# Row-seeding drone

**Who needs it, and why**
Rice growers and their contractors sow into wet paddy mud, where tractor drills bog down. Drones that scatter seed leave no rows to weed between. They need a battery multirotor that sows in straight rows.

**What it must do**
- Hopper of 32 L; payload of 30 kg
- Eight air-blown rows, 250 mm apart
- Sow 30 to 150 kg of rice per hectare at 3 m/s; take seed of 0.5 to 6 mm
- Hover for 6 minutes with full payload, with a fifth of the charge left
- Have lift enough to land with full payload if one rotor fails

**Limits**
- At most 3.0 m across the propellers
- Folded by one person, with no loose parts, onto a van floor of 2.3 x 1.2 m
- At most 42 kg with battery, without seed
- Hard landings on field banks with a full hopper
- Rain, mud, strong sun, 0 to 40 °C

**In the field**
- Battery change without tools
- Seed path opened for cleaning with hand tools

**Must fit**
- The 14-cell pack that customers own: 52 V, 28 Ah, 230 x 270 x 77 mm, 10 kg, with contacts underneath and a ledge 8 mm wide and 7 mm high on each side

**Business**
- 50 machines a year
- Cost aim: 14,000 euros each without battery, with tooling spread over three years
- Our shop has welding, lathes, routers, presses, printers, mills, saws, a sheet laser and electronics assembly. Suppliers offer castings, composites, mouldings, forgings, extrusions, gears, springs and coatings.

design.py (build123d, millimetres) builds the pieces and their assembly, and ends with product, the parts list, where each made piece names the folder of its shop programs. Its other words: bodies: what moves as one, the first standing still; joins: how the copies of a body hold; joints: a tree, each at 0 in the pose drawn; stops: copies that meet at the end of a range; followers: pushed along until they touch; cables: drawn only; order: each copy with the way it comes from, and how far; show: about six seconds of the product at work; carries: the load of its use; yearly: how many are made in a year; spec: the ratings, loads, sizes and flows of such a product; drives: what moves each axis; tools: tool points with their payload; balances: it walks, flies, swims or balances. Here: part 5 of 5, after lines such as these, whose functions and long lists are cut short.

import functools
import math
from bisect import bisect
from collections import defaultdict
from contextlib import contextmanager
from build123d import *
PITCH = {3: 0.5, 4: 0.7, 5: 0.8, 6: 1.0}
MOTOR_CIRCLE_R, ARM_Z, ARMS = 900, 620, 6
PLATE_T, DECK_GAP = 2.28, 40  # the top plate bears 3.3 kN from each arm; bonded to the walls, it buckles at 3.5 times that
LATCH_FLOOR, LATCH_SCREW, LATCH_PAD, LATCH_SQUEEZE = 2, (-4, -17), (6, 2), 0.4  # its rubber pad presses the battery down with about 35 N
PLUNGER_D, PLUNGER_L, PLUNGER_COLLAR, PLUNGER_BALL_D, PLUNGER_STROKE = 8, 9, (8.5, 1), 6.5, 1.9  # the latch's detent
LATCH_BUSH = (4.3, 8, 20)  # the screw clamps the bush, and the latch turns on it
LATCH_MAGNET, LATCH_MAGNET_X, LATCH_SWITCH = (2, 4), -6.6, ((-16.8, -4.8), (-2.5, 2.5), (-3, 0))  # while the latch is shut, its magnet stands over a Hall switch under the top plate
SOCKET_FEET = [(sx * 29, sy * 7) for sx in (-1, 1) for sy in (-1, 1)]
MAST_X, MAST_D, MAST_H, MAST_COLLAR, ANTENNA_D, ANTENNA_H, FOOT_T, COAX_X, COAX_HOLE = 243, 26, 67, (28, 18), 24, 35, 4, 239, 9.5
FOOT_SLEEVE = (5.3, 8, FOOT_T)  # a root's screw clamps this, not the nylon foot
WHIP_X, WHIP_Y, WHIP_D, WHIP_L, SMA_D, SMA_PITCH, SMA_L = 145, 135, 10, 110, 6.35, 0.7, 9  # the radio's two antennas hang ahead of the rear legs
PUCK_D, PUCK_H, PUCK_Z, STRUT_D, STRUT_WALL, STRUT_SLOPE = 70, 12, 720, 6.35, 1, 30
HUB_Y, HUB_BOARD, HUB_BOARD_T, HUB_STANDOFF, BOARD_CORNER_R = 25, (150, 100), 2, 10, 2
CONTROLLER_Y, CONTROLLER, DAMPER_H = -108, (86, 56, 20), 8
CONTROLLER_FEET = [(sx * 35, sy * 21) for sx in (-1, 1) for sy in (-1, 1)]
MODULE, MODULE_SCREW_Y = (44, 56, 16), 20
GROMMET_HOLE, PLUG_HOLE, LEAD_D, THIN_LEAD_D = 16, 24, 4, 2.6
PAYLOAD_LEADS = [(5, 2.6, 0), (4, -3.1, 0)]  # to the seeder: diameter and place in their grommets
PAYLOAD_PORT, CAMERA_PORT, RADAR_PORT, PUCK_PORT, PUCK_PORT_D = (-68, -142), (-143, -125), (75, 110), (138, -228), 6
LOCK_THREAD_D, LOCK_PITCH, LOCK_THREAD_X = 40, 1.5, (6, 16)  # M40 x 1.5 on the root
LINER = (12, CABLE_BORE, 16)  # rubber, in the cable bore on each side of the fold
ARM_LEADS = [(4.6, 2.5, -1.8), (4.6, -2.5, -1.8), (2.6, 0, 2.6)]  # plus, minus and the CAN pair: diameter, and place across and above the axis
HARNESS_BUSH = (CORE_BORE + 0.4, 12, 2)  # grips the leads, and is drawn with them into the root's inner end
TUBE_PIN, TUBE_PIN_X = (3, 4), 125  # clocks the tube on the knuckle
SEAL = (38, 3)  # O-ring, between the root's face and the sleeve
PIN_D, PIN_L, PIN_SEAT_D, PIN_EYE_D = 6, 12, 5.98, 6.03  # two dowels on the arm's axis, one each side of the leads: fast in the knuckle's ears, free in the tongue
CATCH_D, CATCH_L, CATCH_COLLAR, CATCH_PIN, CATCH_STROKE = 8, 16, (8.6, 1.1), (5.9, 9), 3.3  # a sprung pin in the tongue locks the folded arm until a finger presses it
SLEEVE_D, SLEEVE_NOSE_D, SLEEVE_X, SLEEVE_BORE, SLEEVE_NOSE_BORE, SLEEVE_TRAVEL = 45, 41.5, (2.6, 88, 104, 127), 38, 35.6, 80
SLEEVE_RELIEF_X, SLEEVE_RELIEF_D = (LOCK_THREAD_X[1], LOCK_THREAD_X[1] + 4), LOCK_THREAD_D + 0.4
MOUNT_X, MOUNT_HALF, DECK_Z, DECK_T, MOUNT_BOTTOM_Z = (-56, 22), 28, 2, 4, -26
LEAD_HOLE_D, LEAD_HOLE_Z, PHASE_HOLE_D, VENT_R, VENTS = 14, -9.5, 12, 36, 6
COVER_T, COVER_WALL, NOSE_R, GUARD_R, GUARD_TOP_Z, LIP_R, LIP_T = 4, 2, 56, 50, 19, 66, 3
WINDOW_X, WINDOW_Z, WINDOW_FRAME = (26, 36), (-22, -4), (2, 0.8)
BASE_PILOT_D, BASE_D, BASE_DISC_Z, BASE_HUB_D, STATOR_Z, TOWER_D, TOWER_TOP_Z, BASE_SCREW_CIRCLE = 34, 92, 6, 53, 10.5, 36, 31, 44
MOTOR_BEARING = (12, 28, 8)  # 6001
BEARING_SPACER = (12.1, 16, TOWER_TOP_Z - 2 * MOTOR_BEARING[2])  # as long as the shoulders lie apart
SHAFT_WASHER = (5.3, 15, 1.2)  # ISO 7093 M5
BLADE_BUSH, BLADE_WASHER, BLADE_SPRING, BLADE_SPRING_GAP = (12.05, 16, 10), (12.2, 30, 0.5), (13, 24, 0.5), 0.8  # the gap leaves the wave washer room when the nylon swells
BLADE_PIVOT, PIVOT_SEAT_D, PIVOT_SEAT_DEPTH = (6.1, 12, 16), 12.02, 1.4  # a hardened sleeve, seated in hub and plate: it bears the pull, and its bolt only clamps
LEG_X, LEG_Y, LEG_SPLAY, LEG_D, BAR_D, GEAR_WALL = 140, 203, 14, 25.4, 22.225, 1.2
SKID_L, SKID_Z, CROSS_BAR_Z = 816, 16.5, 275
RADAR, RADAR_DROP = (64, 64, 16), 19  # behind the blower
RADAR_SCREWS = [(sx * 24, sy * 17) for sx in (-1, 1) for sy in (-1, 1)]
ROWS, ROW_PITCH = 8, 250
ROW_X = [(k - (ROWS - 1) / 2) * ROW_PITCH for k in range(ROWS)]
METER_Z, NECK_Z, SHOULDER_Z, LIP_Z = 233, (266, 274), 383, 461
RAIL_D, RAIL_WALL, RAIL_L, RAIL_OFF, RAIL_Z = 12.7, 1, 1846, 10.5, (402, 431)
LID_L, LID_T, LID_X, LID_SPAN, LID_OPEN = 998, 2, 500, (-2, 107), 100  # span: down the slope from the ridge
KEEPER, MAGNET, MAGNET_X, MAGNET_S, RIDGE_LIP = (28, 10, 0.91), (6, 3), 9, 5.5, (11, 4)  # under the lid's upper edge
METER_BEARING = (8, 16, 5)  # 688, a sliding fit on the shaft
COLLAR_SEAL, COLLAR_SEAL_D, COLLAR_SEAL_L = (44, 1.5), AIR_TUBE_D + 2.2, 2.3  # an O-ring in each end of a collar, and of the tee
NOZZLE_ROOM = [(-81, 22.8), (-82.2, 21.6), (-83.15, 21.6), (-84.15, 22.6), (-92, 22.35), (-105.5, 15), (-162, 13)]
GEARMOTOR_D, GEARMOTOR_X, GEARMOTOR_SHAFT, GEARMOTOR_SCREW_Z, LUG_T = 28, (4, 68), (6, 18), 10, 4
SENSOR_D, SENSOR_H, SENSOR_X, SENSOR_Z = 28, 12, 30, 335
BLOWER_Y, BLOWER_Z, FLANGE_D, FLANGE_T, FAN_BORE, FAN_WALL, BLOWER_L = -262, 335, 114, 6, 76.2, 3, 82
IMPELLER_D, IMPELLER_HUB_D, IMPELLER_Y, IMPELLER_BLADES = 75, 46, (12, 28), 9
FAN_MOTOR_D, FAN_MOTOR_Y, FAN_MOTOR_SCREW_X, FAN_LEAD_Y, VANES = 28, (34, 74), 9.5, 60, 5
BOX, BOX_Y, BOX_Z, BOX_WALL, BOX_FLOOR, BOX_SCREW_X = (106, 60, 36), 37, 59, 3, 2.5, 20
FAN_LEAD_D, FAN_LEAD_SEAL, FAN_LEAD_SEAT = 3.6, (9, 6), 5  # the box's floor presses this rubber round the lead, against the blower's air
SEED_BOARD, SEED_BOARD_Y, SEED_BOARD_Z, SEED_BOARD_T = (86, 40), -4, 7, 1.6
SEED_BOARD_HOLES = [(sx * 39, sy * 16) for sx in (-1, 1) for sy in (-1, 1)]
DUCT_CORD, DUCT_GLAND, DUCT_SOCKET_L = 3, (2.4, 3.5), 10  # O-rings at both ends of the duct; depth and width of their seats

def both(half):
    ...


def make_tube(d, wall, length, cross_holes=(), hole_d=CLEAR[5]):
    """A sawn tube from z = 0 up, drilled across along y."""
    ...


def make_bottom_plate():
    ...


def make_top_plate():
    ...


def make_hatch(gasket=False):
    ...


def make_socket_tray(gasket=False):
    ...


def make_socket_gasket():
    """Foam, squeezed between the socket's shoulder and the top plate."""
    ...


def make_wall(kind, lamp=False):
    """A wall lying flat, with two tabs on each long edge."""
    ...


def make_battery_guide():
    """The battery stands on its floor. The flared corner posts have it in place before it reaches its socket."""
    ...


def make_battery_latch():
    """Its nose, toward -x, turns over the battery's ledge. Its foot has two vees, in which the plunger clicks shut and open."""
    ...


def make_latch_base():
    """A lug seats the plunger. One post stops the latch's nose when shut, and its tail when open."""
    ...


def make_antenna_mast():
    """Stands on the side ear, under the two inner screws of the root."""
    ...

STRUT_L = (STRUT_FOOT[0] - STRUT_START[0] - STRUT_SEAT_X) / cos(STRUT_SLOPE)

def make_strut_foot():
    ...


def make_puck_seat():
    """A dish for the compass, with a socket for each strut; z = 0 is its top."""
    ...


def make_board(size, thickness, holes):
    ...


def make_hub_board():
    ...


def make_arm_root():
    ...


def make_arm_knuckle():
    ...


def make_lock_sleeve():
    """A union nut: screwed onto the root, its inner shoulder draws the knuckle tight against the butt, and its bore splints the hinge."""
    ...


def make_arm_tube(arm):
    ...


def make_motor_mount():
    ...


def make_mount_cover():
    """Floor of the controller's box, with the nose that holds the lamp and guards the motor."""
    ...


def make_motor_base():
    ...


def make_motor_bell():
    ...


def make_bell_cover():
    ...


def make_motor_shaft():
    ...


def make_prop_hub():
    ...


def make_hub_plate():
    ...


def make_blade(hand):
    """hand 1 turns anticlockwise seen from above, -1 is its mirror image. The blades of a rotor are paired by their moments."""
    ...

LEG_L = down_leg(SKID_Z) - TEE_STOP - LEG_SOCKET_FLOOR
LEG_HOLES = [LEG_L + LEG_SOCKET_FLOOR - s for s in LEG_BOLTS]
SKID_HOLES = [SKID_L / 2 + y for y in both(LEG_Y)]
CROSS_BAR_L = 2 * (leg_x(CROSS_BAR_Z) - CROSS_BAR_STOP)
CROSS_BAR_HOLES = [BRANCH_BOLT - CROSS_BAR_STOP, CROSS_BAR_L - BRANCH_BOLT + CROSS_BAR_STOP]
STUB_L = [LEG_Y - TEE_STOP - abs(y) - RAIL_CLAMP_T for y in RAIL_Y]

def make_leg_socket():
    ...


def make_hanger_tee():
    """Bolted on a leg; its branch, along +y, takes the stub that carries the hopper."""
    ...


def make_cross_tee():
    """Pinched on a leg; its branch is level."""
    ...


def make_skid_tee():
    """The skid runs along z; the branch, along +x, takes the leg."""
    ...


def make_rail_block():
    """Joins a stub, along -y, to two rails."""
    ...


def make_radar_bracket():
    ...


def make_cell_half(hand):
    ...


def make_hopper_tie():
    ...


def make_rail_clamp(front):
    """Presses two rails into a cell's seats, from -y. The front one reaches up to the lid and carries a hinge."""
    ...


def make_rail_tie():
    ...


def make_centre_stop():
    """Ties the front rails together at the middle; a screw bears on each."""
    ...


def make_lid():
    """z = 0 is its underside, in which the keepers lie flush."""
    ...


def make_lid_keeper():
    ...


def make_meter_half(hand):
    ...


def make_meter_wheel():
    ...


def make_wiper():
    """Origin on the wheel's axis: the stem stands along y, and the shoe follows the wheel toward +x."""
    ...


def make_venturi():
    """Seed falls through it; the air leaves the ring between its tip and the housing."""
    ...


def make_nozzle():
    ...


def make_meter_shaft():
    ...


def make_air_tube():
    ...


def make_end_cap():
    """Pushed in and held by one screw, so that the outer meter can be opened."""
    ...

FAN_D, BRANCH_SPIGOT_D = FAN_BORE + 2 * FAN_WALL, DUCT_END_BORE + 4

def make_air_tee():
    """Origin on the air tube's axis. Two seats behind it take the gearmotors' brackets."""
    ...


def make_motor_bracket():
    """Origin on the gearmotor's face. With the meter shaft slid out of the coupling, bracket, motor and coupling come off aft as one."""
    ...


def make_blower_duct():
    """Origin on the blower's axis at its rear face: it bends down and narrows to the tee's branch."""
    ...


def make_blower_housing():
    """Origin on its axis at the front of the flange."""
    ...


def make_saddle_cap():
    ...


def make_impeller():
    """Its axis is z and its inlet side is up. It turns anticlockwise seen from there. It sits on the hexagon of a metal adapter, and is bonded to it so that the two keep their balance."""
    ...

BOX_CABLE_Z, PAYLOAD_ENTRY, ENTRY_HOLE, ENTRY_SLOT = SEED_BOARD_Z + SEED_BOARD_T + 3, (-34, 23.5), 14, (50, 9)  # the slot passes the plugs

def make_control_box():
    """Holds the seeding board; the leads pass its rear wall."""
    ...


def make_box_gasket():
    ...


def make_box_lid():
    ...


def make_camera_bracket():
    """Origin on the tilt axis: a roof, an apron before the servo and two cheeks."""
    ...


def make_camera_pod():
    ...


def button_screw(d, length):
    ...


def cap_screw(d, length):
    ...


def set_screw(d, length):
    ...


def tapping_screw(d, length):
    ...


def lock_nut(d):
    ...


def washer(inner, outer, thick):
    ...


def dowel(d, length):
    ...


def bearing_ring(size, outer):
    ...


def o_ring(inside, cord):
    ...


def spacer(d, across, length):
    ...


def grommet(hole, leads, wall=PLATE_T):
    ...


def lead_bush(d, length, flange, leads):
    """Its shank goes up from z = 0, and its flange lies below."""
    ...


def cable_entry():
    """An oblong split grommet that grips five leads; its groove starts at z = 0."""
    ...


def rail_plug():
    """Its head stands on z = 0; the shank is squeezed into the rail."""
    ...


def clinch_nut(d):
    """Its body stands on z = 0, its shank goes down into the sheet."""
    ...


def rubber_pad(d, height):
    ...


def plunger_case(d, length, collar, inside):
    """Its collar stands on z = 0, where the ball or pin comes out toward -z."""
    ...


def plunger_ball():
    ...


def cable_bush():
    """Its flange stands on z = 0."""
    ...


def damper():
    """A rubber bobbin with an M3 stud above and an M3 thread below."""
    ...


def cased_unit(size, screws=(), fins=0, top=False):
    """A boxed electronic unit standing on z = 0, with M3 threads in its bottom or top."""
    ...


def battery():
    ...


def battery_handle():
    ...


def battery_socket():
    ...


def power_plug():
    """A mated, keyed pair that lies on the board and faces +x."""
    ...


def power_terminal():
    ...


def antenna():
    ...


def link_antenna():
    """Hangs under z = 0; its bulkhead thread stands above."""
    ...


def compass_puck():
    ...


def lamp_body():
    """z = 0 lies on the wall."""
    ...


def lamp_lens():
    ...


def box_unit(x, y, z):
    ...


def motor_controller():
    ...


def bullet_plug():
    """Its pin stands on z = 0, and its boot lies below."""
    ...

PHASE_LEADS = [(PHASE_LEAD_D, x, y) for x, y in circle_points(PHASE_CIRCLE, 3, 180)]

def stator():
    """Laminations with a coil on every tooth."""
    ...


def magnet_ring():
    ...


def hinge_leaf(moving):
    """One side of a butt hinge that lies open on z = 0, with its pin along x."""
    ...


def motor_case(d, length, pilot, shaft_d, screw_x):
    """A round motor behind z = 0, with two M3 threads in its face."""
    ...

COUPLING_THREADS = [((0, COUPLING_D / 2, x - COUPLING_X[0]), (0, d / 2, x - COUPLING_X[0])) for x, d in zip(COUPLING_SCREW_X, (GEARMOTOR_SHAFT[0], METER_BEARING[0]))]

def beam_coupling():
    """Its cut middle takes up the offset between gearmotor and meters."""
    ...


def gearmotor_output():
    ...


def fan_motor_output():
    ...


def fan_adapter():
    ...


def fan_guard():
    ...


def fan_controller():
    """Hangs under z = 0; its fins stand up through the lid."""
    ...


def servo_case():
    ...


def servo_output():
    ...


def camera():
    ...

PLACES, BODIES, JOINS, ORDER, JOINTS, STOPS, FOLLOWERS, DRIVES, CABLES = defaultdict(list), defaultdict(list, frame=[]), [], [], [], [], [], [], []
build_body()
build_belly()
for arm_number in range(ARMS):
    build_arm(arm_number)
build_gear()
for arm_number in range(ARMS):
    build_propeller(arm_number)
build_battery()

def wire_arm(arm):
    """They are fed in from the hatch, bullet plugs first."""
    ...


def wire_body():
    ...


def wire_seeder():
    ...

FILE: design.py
# Supply rails
#   52 V (58.8 V full), 180 A in hover, 480 A for 10 s: battery with its 500 A fuse, socket, two 25 mm2 leads, hub board. Lifting the battery cuts everything.
#   24 V 5 A and 12 V 3 A: the converter, fed from the hub board behind a 5 A fuse. The seeding board makes its own 5 V.
#   12 V and 5 V, 25 W in all: the flight controller's own power stage, fed from the hub board behind a 2 A fuse; the converter's 12 V is its standby.
# Buses: the flight controller has two isolated CAN ports. One reaches only the six motor controllers; the other only the seeder, so that no fault there silences a rotor.
# Loads. Power and phase leads are single cores; every other cable holds all the cores of its unit, supply and return among them
#   Rotor motors, 80 A peak each from the rail and 84 A in the phases: three 6 mm2 phase leads from the controller in the mount; two 6 mm2 leads and a CAN pair run to it inside the arm.
#     All five end in booted bullet plugs in its sealed sockets, under the mount's cover.
#   Position lamps: from each motor controller. Front lamp: 12 V from the converter.
#   Flight controller: one latched plug on the hub board for its 52 V and both buses; one lead each to radio, RTK receiver, compass, radar, both latch switches and the socket's thermistors, with their supply.
#   RTK antennas: coaxial leads up the masts. Radio: a coaxial lead to each whip under the belly. Camera: video and 5 V from the radio.
#   Fan motor, 5 A running and 18 A peak: its controller in the box lid, on the 52 V payload lead behind a 20 A fuse, with its signal from the seeding board.
#   Gearmotors, 2 A peak each, with encoders; level sensors; camera servo: the seeding board, on the 24 V lead; its CAN pair comes with the payload lead.
#   Stop: the remote's motor kill, through radio and flight controller, takes all controllers off.
wire_body()
wire_seeder()
for arm_number in range(ARMS):
    wire_arm(arm_number)


# ================================================================ the pieces
def made(material, finish, **more):
    return {"material": material, "finish": finish, **more}


def bought(name, finish, material, grams, **more):
    return {"bought": name, "finish": finish, "material": material, "grams": grams, **more}


def thread(d, start, end, male=False, pitch=None):
    return {"male": male, "d": d, "pitch": pitch or PITCH[d], "from": list(start), "to": list(end)}


def threads_at(points, z, depth):
    return [thread(3, (x, y, z), (x, y, z + depth)) for x, y in points]


ALLOY, STRONG_ALLOY = "aluminium 6061-T6", "aluminium 7075-T6"
BLACK, BLACK_METAL, SILVER, ORANGE = "#222326 plastic", "#1e1f22 anodised aluminium", "aluminium", "#f0602c plastic"
MODULE_THREADS = threads_at([(0, y) for y in both(MODULE_SCREW_Y)], 0, 7)
MADE = {
    **{name: made(STRONG_ALLOY, BLACK_METAL) for name in ("Bottom plate", "Top plate", "Hatch", "Socket tray", "Front wall", "Rear wall", "Side wall", "Ear wall", "Hopper tie")},
    **{name: made("rubber NBR", "black rubber") for name in ("Hatch gasket", "Tray gasket")},
    **{name: made("foam", "black rubber") for name in ("Socket gasket", "Box gasket")},
    "Lid": made("ASA", "#8b8c88 plastic"),
    **{name: made(STRONG_ALLOY, BLACK_METAL) for name in ("Long arm tube", "Short arm tube", "Leg", "Skid", "Cross bar", "Front stub", "Rear stub", "Rail", "Strut", "Propeller hub", "Hub plate", "Arm knuckle")},
    "Arm root": made(ALLOY, BLACK_METAL, threads=[thread(LOCK_THREAD_D, (LOCK_THREAD_X[0], 0, 0), (LOCK_THREAD_X[1], 0, 0), True, LOCK_PITCH)]),
    "Lock sleeve": made(ALLOY, BLACK_METAL, threads=[thread(LOCK_THREAD_D, (SLEEVE_X[0], 0, 0), (SLEEVE_RELIEF_X[0], 0, 0), False, LOCK_PITCH)]),
    "Leg socket": made(ALLOY, BLACK_METAL),
    "Motor mount": made(ALLOY, "#d9d9d6 paint"),
    **{name: made(ALLOY, SILVER) for name in ("Motor base", "Motor bell", "Bell cover", "Rail tie")},
    "Motor shaft": made("alloy steel 42CrMo4", "blackened steel"),
    "Mount cover": made("ASA", "#dedcd6 plastic"),
    **{name: made("PA6-GF30", "#55565a plastic") for name in ("Blade CCW", "Blade CW")},  # glass-filled nylon
    **{name: made("ASA", BLACK) for name in ("Cell left half", "Cell right half", "Meter left half", "Meter right half", "Air tube")},
    **{name: made("PA12", BLACK) for name in ("Battery guide", "Battery latch", "Latch base", "Antenna mast", "Strut foot", "Puck seat", "Hanger tee", "Cross tee", "Skid tee", "Rail block", "Radar bracket",
                                              "Front rail clamp", "Rear rail clamp", "Centre stop", "Saddle cap", "Impeller", "Motor bracket", "Camera bracket", "Camera pod")},
    **{name: made("PA12", ORANGE) for name in ("Air tee", "Blower duct", "Blower housing", "Control box", "Box lid", "End cap")},
    "Meter wheel": made("PA12", "white plastic"),
    "Venturi": made("acetal (POM)", "white plastic"),
    "Wiper": made("TPE", "black rubber"),
    "Nozzle": made("TPE", "#f1dcda plastic"),
    "Meter shaft": made("stainless steel 303", "stainless steel"),
    "Lid keeper": made("stainless steel 430", "stainless steel"),
    **{name: made("FR4", "green plastic") for name in ("Hub board", "Seeding board")},
}

STANDARD = {
    **{f"Screw M{size}": f"ISO7380 M{size}" for size in ("3x4", "3x5", "3x6", "3x8", "3x10", "3x12", "4x10", "4x12", "4x16", "4x35", "5x10", "5x12", "5x16", "5x40")},
    **{f"Tapping screw {size}": f"TAPPING {size}" for size in ("2.2x6.5", "2.9x6.5", "2.9x9.5", "2.9x13", "2.9x16", "2.9x19")},
    "Blade bolt": "ISO7380 M6x25", "Clamp screw": "ISO4762 M4x16", "Meter screw": "ISO4762 M3x16", "Set screw": "ISO4026 M4x10", "Lock nut M3": "ISO10511 M3", "Lock nut M5": "ISO7040 M5",
    "Clinch nut M3": "CLINCH M3", "Clinch nut M4": "CLINCH M4", "Blade spring": "DIN137 M12", "Latch pad": "FOOT 6x2",
    "Collar seal": "ORING 44x1.5", "Fan seal": "ORING 82x3", "Branch seal": "ORING 49x3",
    "Hinge pin": "ISO2338 6x12", "Tube pin": "ISO2338 3x4", "Pod pin": "ISO2338 3x10", "Lid magnet": "MAGNET 6x3",
    "Motor bearing outer": "BEARING 6001", "Motor bearing inner": "BEARING 6001", "Meter bearing outer": "BEARING 688", "Meter bearing inner": "BEARING 688",
}
PACK, HINGE = "hard-cased lithium battery pack 14S 52 V 28 Ah with BMS, protection, 500 A fuse, thermistor and keyed contacts", "stainless butt hinge 20 x 38"
GEARMOTOR, FAN_MOTOR, SERVO = "DC gear motor 28 mm 24 V 20 W 51:1 with Hall encoder", "brushless inrunner motor 2840, 700 KV, 52 V 600 W", "micro servo 5 V 3 W 0.18 N m"
ROTOR_MOTOR = "frameless outrunner motor 94 x 22, 36 slots, 42 magnets, 100 KV, 52 V 4200 W"
PLUNGER = "smooth spring plunger with collar and ball 8 x 9, stroke 1.9, 8 to 18 N"
CATCH = "smooth spring plunger with collar and pin 8 x 16, stroke 3.3, 6 to 17 N"
UNITS = {
    "Sleeve seal": {"bought": "ORING 38x3", "finish": "#9aa0b4 rubber"},
    "Catch case": bought(CATCH, "stainless steel", "stainless steel 304", 2.8),
    "Catch pin": bought(CATCH, "stainless steel", "stainless steel 420", 1.8),
    "Harness bush": bought("split rubber strain-relief bush 25 x 14, three ways", "black rubber", "rubber", 7),
    "Phase bush": bought("split rubber cable bush 12 x 9, three ways", "black rubber", "rubber", 0.9),
    "Bullet plug": bought("gold bullet plug 5.5 in a sealing silicone boot, 60 V 100 A", "black rubber", "silicone", 2.5),
    "Cable liner": bought("rubber cable sleeve 12 x 14 x 16", "black rubber", "rubber", 0.8),
    "Bearing spacer": bought("spacer sleeve 12.1 x 16 x 15, ground ends", "steel", "steel", 10),
    "Foot sleeve": bought("spacer sleeve 5.3 x 8 x 4", "stainless steel", "stainless steel 304", 0.9),
    "Coupling": bought("flexible beam coupling 25 x 30, bores 6 and 8, 4 N m, 0.4 mm offset", SILVER, "aluminium", 32, threads=[thread(4, *ends) for ends in COUPLING_THREADS]),
    "Impeller adapter": bought("rotor adapter 10 x 15 with a 12 mm hexagon, for a 5 mm D-shaft", SILVER, "aluminium", 2.9),
    "Link antenna": bought("whip antenna 0.7 to 2.7 GHz, 110 long, with SMA bulkhead", "black rubber", "TPE", 12, threads=[thread(SMA_D, (0, 0, 0), (0, 0, SMA_L), True, SMA_PITCH)]),
    "Antenna nut": bought("SMA bulkhead nut", "brass", "brass", 0.4, threads=[thread(SMA_D, (0, 0, 0), (0, 0, 2), False, SMA_PITCH)]),
    "Stator": bought(ROTOR_MOTOR, "copper", "electrical steel M270-35A", 430),
    "Magnet ring": bought(ROTOR_MOTOR, "#18181a paint", "steel", 155),
    "Motor controller": bought("potted FOC motor controller 14S 52 V 100 A with CAN and five sealed bullet sockets", "#202022 plastic", "aluminium", 95),
    "Position lamp": bought("LED position lamp 12 V 1 W", "#20222c plastic", "PC", 9),
    "Latch bush": bought("spacer sleeve 4.3 x 8 x 20", "brass", "brass", 6),
    "Latch washer": bought("washer ISO 7093 M4", "stainless steel", "stainless steel 304", 0.8),
    "Latch magnet": bought("neodymium rod magnet 2 x 4", "chrome", "steel", 0.1),
    "Latch switch": bought("potted Hall switch 12 x 5 x 3, 5 V", BLACK, "ABS", 0.3),
    "Plunger case": bought(PLUNGER, "stainless steel", "stainless steel 304", 1.2),
    "Plunger ball": bought(PLUNGER, "stainless steel", "stainless steel 420", 1.1),
    "Blade bush": bought("sintered bronze bush 12 x 16 x 10", "bronze", "sintered bronze", 6),
    "Blade pivot": bought("hardened bush DIN 179 6.1 x 12 x 16", "steel", "steel", 10.5),
    "Rail plug": bought("rubber tube plug 12.7", "black rubber", "rubber", 1.2),
    "Cable bush": bought("rubber cable bush 12 x 14 x 6", "black rubber", "rubber", 0.4),
    "Shim": bought("shim ring DIN 988 12 x 16 x 1", "steel", "steel", 0.7),
    "Shaft washer": bought("washer ISO 7093 M5", "stainless steel", "stainless steel 304", 1.5),
    "Blade washer": bought("PTFE washer 12.2 x 30 x 0.5", "white plastic", "PTFE", 0.6),
    "Spacer M4x40": bought("hexagon spacer M4 x 40, tapped both ends", "red paint", "aluminium", 4, threads=[thread(4, (0, 0, 0), (0, 0, DECK_GAP))]),
    "Spacer M3x10": bought("hexagon spacer M3 x 10, tapped through", "brass", "brass", 1.6, threads=[thread(3, (0, 0, 0), (0, 0, HUB_STANDOFF))]),
    "Box grommet": bought("split rubber grommet 14 x 3, two ways of 5 and 4", "black rubber", "rubber", 1),
    "Fan lead seal": bought("split rubber cable seal 3.6 x 9 x 6", "black rubber", "rubber", 0.4),
    "Payload grommet": bought("split rubber grommet 24 x 2.3, two ways of 5 and 4", "black rubber", "rubber", 2.5),
    "Lead grommet": bought("split rubber grommet 4 x 16 x 2.3", "black rubber", "rubber", 1.5),
    "Small grommet": bought("split rubber grommet 2.6 x 6 x 2.3", "black rubber", "rubber", 0.2),
    "Coax grommet": bought("split rubber grommet 2.6 x 9.5 x 2.3", "black rubber", "rubber", 0.4),
    "Cable entry": bought("split rubber cable entry 59 x 9, five ways", "black rubber", "rubber", 3),
    "Damper": bought("anti-vibration mount 8 x 8 M3", "black rubber", "steel", 1.5, threads=[thread(3, (0, 0, 0), (0, 0, 6)), thread(3, (0, 0, DAMPER_H), (0, 0, DAMPER_H + 5), True)]),
    "Flight controller": bought("flight controller 52 V 5 W with IMU, barometer, two isolated CAN ports, a 25 W power stage, a 12 V standby inlet and inputs for two switches and two thermistors", "#5a5b58 paint", "aluminium", 110, threads=threads_at(CONTROLLER_FEET, 0, 7)),
    "Converter": bought("fused DC-DC converter 52 V to 24 and 12 V, 160 W", "aluminium", "aluminium", 85, threads=MODULE_THREADS),
    "Radio": bought("radio and video link with 4G modem 12 V 6 W", "#303236 paint", "aluminium", 55, threads=MODULE_THREADS),
    "RTK receiver": bought("dual-antenna RTK receiver 5 V 2 W", "#303236 paint", "aluminium", 50, threads=MODULE_THREADS),
    "RTK antenna": bought("helical GNSS antenna 24 x 35 with SMA", BLACK, "PC", 22),
    "Compass": bought("GNSS and compass puck 70 mm 5 V 1 W", "#3a2628 plastic", "PC", 45),
    "Radar": bought("24 GHz height radar 12 V 2 W", BLACK, "PC", 90, threads=threads_at(RADAR_SCREWS, RADAR[2], -7)),
    "Lamp": bought("LED lamp bar 12 V 8 W", "#2c3140 paint", "aluminium", 60),
    "Lamp lens": bought("LED collimator lens 18 mm", "#d8d8cc plastic", "PC", 1),
    "Battery": bought(PACK, "#a2a5a6 plastic", "PC", 9950),
    "Battery handle": bought(PACK, BLACK, "PA6", 50),
    "Battery socket": bought("blind-mate anti-spark battery socket, two poles, 60 V 300 A, 500 A for 10 s, with a thermistor on each contact", BLACK, "PA6-GF30", 95, threads=threads_at(SOCKET_FEET, 0, 7)),
    "Power plug": bought("keyed plug and socket XT90 with signal pins, 60 V 90 A", "#e8b818 plastic", "PA6", 16),
    "Power terminal": bought("board screw terminal 35 mm2, 60 V 300 A, 500 A for 10 s", "brass", "brass", 28),
    "Hinge fixed leaf": bought(HINGE, "stainless steel", "stainless steel 304", 4),
    "Hinge lid leaf": bought(HINGE, "stainless steel", "stainless steel 304", 3),
    "Gearmotor": bought(GEARMOTOR, "#2a2b2e paint", "steel", 165, threads=threads_at([(x, 0) for x in both(GEARMOTOR_SCREW_Z)], 0, -7)),
    "Gearmotor shaft": bought(GEARMOTOR, "steel", "steel", 7),
    "Level sensor": bought("capacitive level sensor 5 V 0.1 W", BLACK, "ABS", 12),
    "Fan motor": bought(FAN_MOTOR, SILVER, "aluminium", 108, threads=threads_at([(x, 0) for x in both(FAN_MOTOR_SCREW_X)], 0, -7)),
    "Fan motor shaft": bought(FAN_MOTOR, "steel", "steel", 11, threads=[thread(5, (0, 0, FAN_MOTOR_Y[0] - IMPELLER_Y[0] - 1), (0, 0, FAN_MOTOR_Y[0] - IMPELLER_Y[0] + 7), True)]),
    "Fan guard": bought("wire finger guard for an 80 mm fan", "chrome", "steel", 18),
    "Fan controller": bought("brushless motor controller 14S 52 V 20 A with heat sink", "#18181a paint", "aluminium", 50),
    "Servo": bought(SERVO, BLACK, "ABS", 12),
    "Servo shaft": bought(SERVO, "brass", "brass", 1),
    "Camera": bought("micro pilot camera 19 x 19, 5 V 1 W", "#101012 plastic", "ABS", 9),
}


def copies(piece, shape):
    return [place * shape for place in PLACES[piece]]


if __name__ == "__main__":
    assembly = Compound(children=[
        *copies("Bottom plate", make_bottom_plate()),  # Bottom plate
        *copies("Top plate", make_top_plate()),  # Top plate
        *copies("Hatch", make_hatch()),  # Hatch
        *copies("Hatch gasket", make_hatch(gasket=True)),  # Hatch gasket
        *copies("Socket tray", make_socket_tray()),  # Socket tray
        *copies("Tray gasket", make_socket_tray(gasket=True)),  # Tray gasket
        *copies("Socket gasket", make_socket_gasket()),  # Socket gasket
        *copies("Front wall", make_wall("end", lamp=True)),  # Front wall
        *copies("Rear wall", make_wall("end")),  # Rear wall
        *copies("Side wall", make_wall("side")),  # Side wall
        *copies("Ear wall", make_wall("ear")),  # Ear wall
        *copies("Battery guide", make_battery_guide()),  # Battery guide
        *copies("Battery latch", make_battery_latch()),  # Battery latch
        *copies("Latch base", make_latch_base()),  # Latch base
        *copies("Antenna mast", make_antenna_mast()),  # Antenna mast
        *copies("Strut", make_tube(STRUT_D, STRUT_WALL, STRUT_L)),  # Strut
        *copies("Strut foot", make_strut_foot()),  # Strut foot
        *copies("Puck seat", make_puck_seat()),  # Puck seat
        *copies("Hub board", make_hub_board()),  # Hub board
        *copies("Arm root", make_arm_root()),  # Arm root
        *copies("Arm knuckle", make_arm_knuckle()),  # Arm knuckle
        *copies("Lock sleeve", make_lock_sleeve()),  # Lock sleeve
        *copies("Long arm tube", make_arm_tube(0)),  # Long arm tube
        *copies("Short arm tube", make_arm_tube(1)),  # Short arm tube
        *copies("Motor mount", make_motor_mount()),  # Motor mount
        *copies("Mount cover", make_mount_cover()),  # Mount cover
        *copies("Motor base", make_motor_base()),  # Motor base
        *copies("Motor bell", make_motor_bell()),  # Motor bell
        *copies("Bell cover", make_bell_cover()),  # Bell cover
        *copies("Motor shaft", make_motor_shaft()),  # Motor shaft
        *copies("Propeller hub", make_prop_hub()),  # Propeller hub
        *copies("Hub plate", make_hub_plate()),  # Hub plate
        *copies("Blade CCW", make_blade(1)),  # Blade CCW
        *copies("Blade CW", make_blade(-1)),  # Blade CW
        *copies("Leg socket", make_leg_socket()),  # Leg socket
        *copies("Leg", make_tube(LEG_D, GEAR_WALL, LEG_L, LEG_HOLES)),  # Leg
        *copies("Skid", make_tube(LEG_D, GEAR_WALL, SKID_L, SKID_HOLES)),  # Skid
        *copies("Cross bar", make_tube(BAR_D, GEAR_WALL, CROSS_BAR_L, CROSS_BAR_HOLES)),  # Cross bar
        *copies("Front stub", make_tube(BAR_D, GEAR_WALL, STUB_L[0])),  # Front stub
        *copies("Rear stub", make_tube(BAR_D, GEAR_WALL, STUB_L[1])),  # Rear stub
        *copies("Hanger tee", make_hanger_tee()),  # Hanger tee
        *copies("Cross tee", make_cross_tee()),  # Cross tee
        *copies("Skid tee", make_skid_tee()),  # Skid tee
        *copies("Radar bracket", make_radar_bracket()),  # Radar bracket
        *copies("Rail", make_tube(RAIL_D, RAIL_WALL, RAIL_L)),  # Rail
        *copies("Rail block", make_rail_block()),  # Rail block
        *copies("Rail tie", make_rail_tie()),  # Rail tie
        *copies("Centre stop", make_centre_stop()),  # Centre stop
        *copies("Front rail clamp", make_rail_clamp(True)),  # Front rail clamp
        *copies("Rear rail clamp", make_rail_clamp(False)),  # Rear rail clamp
        *copies("Cell left half", make_cell_half(-1)),  # Cell left half
        *copies("Cell right half", make_cell_half(1)),  # Cell right half
        *copies("Hopper tie", make_hopper_tie()),  # Hopper tie
        *copies("Lid", make_lid()),  # Lid
        *copies("Lid keeper", make_lid_keeper()),  # Lid keeper
        *copies("Meter left half", make_meter_half(-1)),  # Meter left half
        *copies("Meter right half", make_meter_half(1)),  # Meter right half
        *copies("Meter wheel", make_meter_wheel()),  # Meter wheel
        *copies("Wiper", make_wiper()),  # Wiper
        *copies("Venturi", make_venturi()),  # Venturi
        *copies("Nozzle", make_nozzle()),  # Nozzle
        *copies("Meter shaft", make_meter_shaft()),  # Meter shaft
        *copies("Air tube", make_air_tube()),  # Air tube
        *copies("End cap", make_end_cap()),  # End cap
        *copies("Air tee", make_air_tee()),  # Air tee
        *copies("Motor bracket", make_motor_bracket()),  # Motor bracket
        *copies("Blower duct", make_blower_duct()),  # Blower duct
        *copies("Blower housing", make_blower_housing()),  # Blower housing
        *copies("Saddle cap", make_saddle_cap()),  # Saddle cap
        *copies("Impeller", make_impeller()),  # Impeller
        *copies("Control box", make_control_box()),  # Control box
        *copies("Box gasket", make_box_gasket()),  # Box gasket
        *copies("Box lid", make_box_lid()),  # Box lid
        *copies("Seeding board", make_board(SEED_BOARD, SEED_BOARD_T, SEED_BOARD_HOLES)),  # Seeding board
        *copies("Camera bracket", make_camera_bracket()),  # Camera bracket
        *copies("Camera pod", make_camera_pod()),  # Camera pod
        *copies("Stator", stator()),  # Stator
        *copies("Magnet ring", magnet_ring()),  # Magnet ring
        *copies("Motor controller", motor_controller()),  # Motor controller
        *copies("Bullet plug", bullet_plug()),  # Bullet plug
        *copies("Phase bush", lead_bush(PHASE_HOLE_D, DECK_T + BASE_DISC_Z - DECK_Z, 1, PHASE_LEADS)),  # Phase bush
        *copies("Position lamp", box_unit((WINDOW_X[0] - 1, WINDOW_X[1] + 2), both(MOUNT_HALF - COVER_WALL - 0.2), (MOUNT_BOTTOM_Z, WINDOW_Z[1] + 1))),  # Position lamp
        *copies("Motor bearing outer", bearing_ring(MOTOR_BEARING, True)),  # Motor bearing outer
        *copies("Motor bearing inner", bearing_ring(MOTOR_BEARING, False)),  # Motor bearing inner
        *copies("Meter bearing outer", bearing_ring(METER_BEARING, True)),  # Meter bearing outer
        *copies("Meter bearing inner", bearing_ring(METER_BEARING, False)),  # Meter bearing inner
        *copies("Shim", washer(12.1, 16, 1)),  # Shim
        *copies("Shaft washer", washer(*SHAFT_WASHER)),  # Shaft washer
        *copies("Blade washer", washer(*BLADE_WASHER)),  # Blade washer
        *copies("Latch bush", washer(*LATCH_BUSH)),  # Latch bush
        *copies("Latch washer", washer(4.3, 12, 1)),  # Latch washer
        *copies("Latch magnet", washer(0, *LATCH_MAGNET)),  # Latch magnet
        *copies("Latch switch", box_unit(*LATCH_SWITCH)),  # Latch switch
        *copies("Latch pad", rubber_pad(*LATCH_PAD)),  # Latch pad
        *copies("Plunger case", plunger_case(PLUNGER_D, PLUNGER_L, PLUNGER_COLLAR, PLUNGER_BALL_D)),  # Plunger case
        *copies("Plunger ball", plunger_ball()),  # Plunger ball
        *copies("Catch case", plunger_case(CATCH_D, CATCH_L, CATCH_COLLAR, CATCH_PIN[0])),  # Catch case
        *copies("Catch pin", dowel(*CATCH_PIN)),  # Catch pin
        *copies("Blade bush", washer(*BLADE_BUSH)),  # Blade bush
        *copies("Blade pivot", washer(*BLADE_PIVOT)),  # Blade pivot
        *copies("Blade spring", washer(*BLADE_SPRING)),  # Blade spring
        *copies("Bearing spacer", washer(*BEARING_SPACER)),  # Bearing spacer
        *copies("Foot sleeve", washer(*FOOT_SLEEVE)),  # Foot sleeve
        *copies("Cable liner", washer(*LINER)),  # Cable liner
        *copies("Harness bush", lead_bush(*HARNESS_BUSH, ARM_LEADS)),  # Harness bush
        *copies("Clinch nut M3", clinch_nut(3)),  # Clinch nut M3
        *copies("Clinch nut M4", clinch_nut(4)),  # Clinch nut M4
        *copies("Rail plug", rail_plug()),  # Rail plug
        *copies("Collar seal", o_ring(*COLLAR_SEAL)),  # Collar seal
        *copies("Fan seal", o_ring(round(FAN_D), DUCT_CORD)),  # Fan seal
        *copies("Branch seal", o_ring(BRANCH_SPIGOT_D, DUCT_CORD)),  # Branch seal
        *copies("Cable entry", cable_entry()),  # Cable entry
        *copies("Lead grommet", grommet(GROMMET_HOLE, [(LEAD_D, 0, 0)])),  # Lead grommet
        *copies("Small grommet", grommet(PUCK_PORT_D, [(THIN_LEAD_D, 0, 0)])),  # Small grommet
        *copies("Coax grommet", grommet(COAX_HOLE, [(THIN_LEAD_D, 0, 0)])),  # Coax grommet
        *copies("Cable bush", cable_bush()),  # Cable bush
        *copies("Sleeve seal", o_ring(*SEAL)),  # Sleeve seal
        *copies("Hinge pin", dowel(PIN_D, PIN_L)),  # Hinge pin
        *copies("Tube pin", dowel(*TUBE_PIN)),  # Tube pin
        *copies("Pod pin", dowel(3, 10)),  # Pod pin
        *copies("Spacer M4x40", spacer(4, 7, DECK_GAP)),  # Spacer M4x40
        *copies("Spacer M3x10", spacer(3, 5.5, HUB_STANDOFF)),  # Spacer M3x10
        *copies("Box grommet", grommet(ENTRY_HOLE, PAYLOAD_LEADS, BOX_WALL)),  # Box grommet
        *copies("Fan lead seal", washer(FAN_LEAD_D, *FAN_LEAD_SEAL)),  # Fan lead seal
        *copies("Payload grommet", grommet(PLUG_HOLE, PAYLOAD_LEADS)),  # Payload grommet
        *copies("Damper", damper()),  # Damper
        *copies("Flight controller", cased_unit(CONTROLLER, CONTROLLER_FEET, 12)),  # Flight controller
        *copies("Converter", cased_unit(MODULE, [(0, y) for y in both(MODULE_SCREW_Y)], 6)),  # Converter
        *copies("Radio", cased_unit(MODULE, [(0, y) for y in both(MODULE_SCREW_Y)])),  # Radio
        *copies("RTK receiver", cased_unit(MODULE, [(0, y) for y in both(MODULE_SCREW_Y)])),  # RTK receiver
        *copies("Radar", cased_unit(RADAR, RADAR_SCREWS, top=True)),  # Radar
        *copies("RTK antenna", antenna()),  # RTK antenna
        *copies("Link antenna", link_antenna()),  # Link antenna
        *copies("Antenna nut", spacer(SMA_D, 8, 2)),  # Antenna nut
        *copies("Compass", compass_puck()),  # Compass
        *copies("Lamp", lamp_body()),  # Lamp
        *copies("Lamp lens", lamp_lens()),  # Lamp lens
        *copies("Battery", battery()),  # Battery
        *copies("Battery handle", battery_handle()),  # Battery handle
        *copies("Battery socket", battery_socket()),  # Battery socket
        *copies("Power plug", power_plug()),  # Power plug
        *copies("Power terminal", power_terminal()),  # Power terminal
        *copies("Hinge fixed leaf", hinge_leaf(False)),  # Hinge fixed leaf
        *copies("Hinge lid leaf", hinge_leaf(True)),  # Hinge lid leaf
        *copies("Lid magnet", washer(0, *MAGNET)),  # Lid magnet
        *copies("Gearmotor", motor_case(GEARMOTOR_D, GEARMOTOR_X[1] - GEARMOTOR_X[0], 10, GEARMOTOR_SHAFT[0], GEARMOTOR_SCREW_Z)),  # Gearmotor
        *copies("Gearmotor shaft", gearmotor_output()),  # Gearmotor shaft
        *copies("Coupling", beam_coupling()),  # Coupling
        *copies("Level sensor", washer(0, SENSOR_D, SENSOR_H)),  # Level sensor
        *copies("Fan motor", motor_case(FAN_MOTOR_D, FAN_MOTOR_Y[1] - FAN_MOTOR_Y[0], 9.8, 8, FAN_MOTOR_SCREW_X)),  # Fan motor
        *copies("Fan motor shaft", fan_motor_output()),  # Fan motor shaft
        *copies("Impeller adapter", fan_adapter()),  # Impeller adapter
        *copies("Fan guard", fan_guard()),  # Fan guard
        *copies("Fan controller", fan_controller()),  # Fan controller
        *copies("Servo", servo_case()),  # Servo
        *copies("Servo shaft", servo_output()),  # Servo shaft
        *copies("Camera", camera()),  # Camera
        *copies("Blade bolt", button_screw(6, 25)),  # Blade bolt
        *copies("Clamp screw", cap_screw(4, 16)),  # Clamp screw
        *copies("Meter screw", cap_screw(3, 16)),  # Meter screw
        *copies("Set screw", set_screw(4, 10)),  # Set screw
        *copies("Lock nut M3", lock_nut(3)),  # Lock nut M3
        *copies("Lock nut M5", lock_nut(5)),  # Lock nut M5
        *copies("Screw M3x10", button_screw(3, 10)),  # Screw M3x10
        *copies("Screw M3x12", button_screw(3, 12)),  # Screw M3x12
        *copies("Screw M3x4", button_screw(3, 4)),  # Screw M3x4
        *copies("Screw M3x5", button_screw(3, 5)),  # Screw M3x5
        *copies("Screw M3x6", button_screw(3, 6)),  # Screw M3x6
        *copies("Screw M3x8", button_screw(3, 8)),  # Screw M3x8
        *copies("Screw M4x10", button_screw(4, 10)),  # Screw M4x10
        *copies("Screw M4x12", button_screw(4, 12)),  # Screw M4x12
        *copies("Screw M4x16", button_screw(4, 16)),  # Screw M4x16
        *copies("Screw M4x35", button_screw(4, 35)),  # Screw M4x35
        *copies("Screw M5x10", button_screw(5, 10)),  # Screw M5x10
        *copies("Screw M5x12", button_screw(5, 12)),  # Screw M5x12
        *copies("Screw M5x16", button_screw(5, 16)),  # Screw M5x16
        *copies("Screw M5x40", button_screw(5, 40)),  # Screw M5x40
        *copies("Tapping screw 2.2x6.5", tapping_screw(2.2, 6.5)),  # Tapping screw 2.2x6.5
        *copies("Tapping screw 2.9x13", tapping_screw(2.9, 13)),  # Tapping screw 2.9x13
        *copies("Tapping screw 2.9x16", tapping_screw(2.9, 16)),  # Tapping screw 2.9x16
        *copies("Tapping screw 2.9x19", tapping_screw(2.9, 19)),  # Tapping screw 2.9x19
        *copies("Tapping screw 2.9x6.5", tapping_screw(2.9, 6.5)),  # Tapping screw 2.9x6.5
        *copies("Tapping screw 2.9x9.5", tapping_screw(2.9, 9.5)),  # Tapping screw 2.9x9.5
    ])

product = {
    "name": "Six-rotor row-seeding drone",
    "yearly": 50,
    "pieces": {name: {"folder": name.lower().replace(" ", "_"), **piece} for name, piece in MADE.items()} | {name: {"bought": size} for name, size in STANDARD.items()} | UNITS,
    "bodies": dict(BODIES),
    "joins": JOINS,
    "joints": JOINTS,
    "stops": STOPS,
    "followers": FOLLOWERS,
    "drives": DRIVES,
    "tools": [{"on": "Cell left half-5", "at": [0, -20, SHOULDER_Z], "payload_kg": 30}],  # all eight cells share the seed
    "carries": [{"on": [f"Cell {hand} half-{k + 1}" for k in range(ROWS) for hand in ("left", "right")], "newtons": 300}],
    "balances": True,
    "cables": CABLES,
    "order": ORDER,
    "show": [
        {"move": {"left lid": LID_OPEN, "right lid": LID_OPEN}, "seconds": 0.8},
        {"move": {"left lid": 0, "right lid": 0}, "seconds": 0.6},
        {"move": {**{f"rotor {k + 1}": 720 * (-1) ** k for k in range(ARMS)}, "fan": 720, "camera": 80}, "seconds": 1.4, "steady": True},
        {"move": {**{f"rotor {k + 1}": 3600 * (-1) ** k for k in range(ARMS)}, "fan": 5040, "camera": 30, "left meters": 720, "right meters": 720}, "seconds": 3.4, "steady": True},
    ],
    "spec": {"grams": 37000, "volts": 52, "watts": 9400,
             "loads": [{"on": "Motor mount-1", "newtons": 220, "way": [0, 0, 1], "at": [MOTOR_CIRCLE_R, 0, ARM_Z]}],  # a rotor's full thrust
             "flows": [{"of": "air", "bar": 0.025, "in": [0, BLOWER_Y + IMPELLER_Y[0] / 2, BLOWER_Z + FAN_BORE / 3], "out": [x, 0, METER_Z + NOZZLE_ROOM[-1][0] + 4]} for x in (ROW_X[0], ROW_X[-1])]},
}
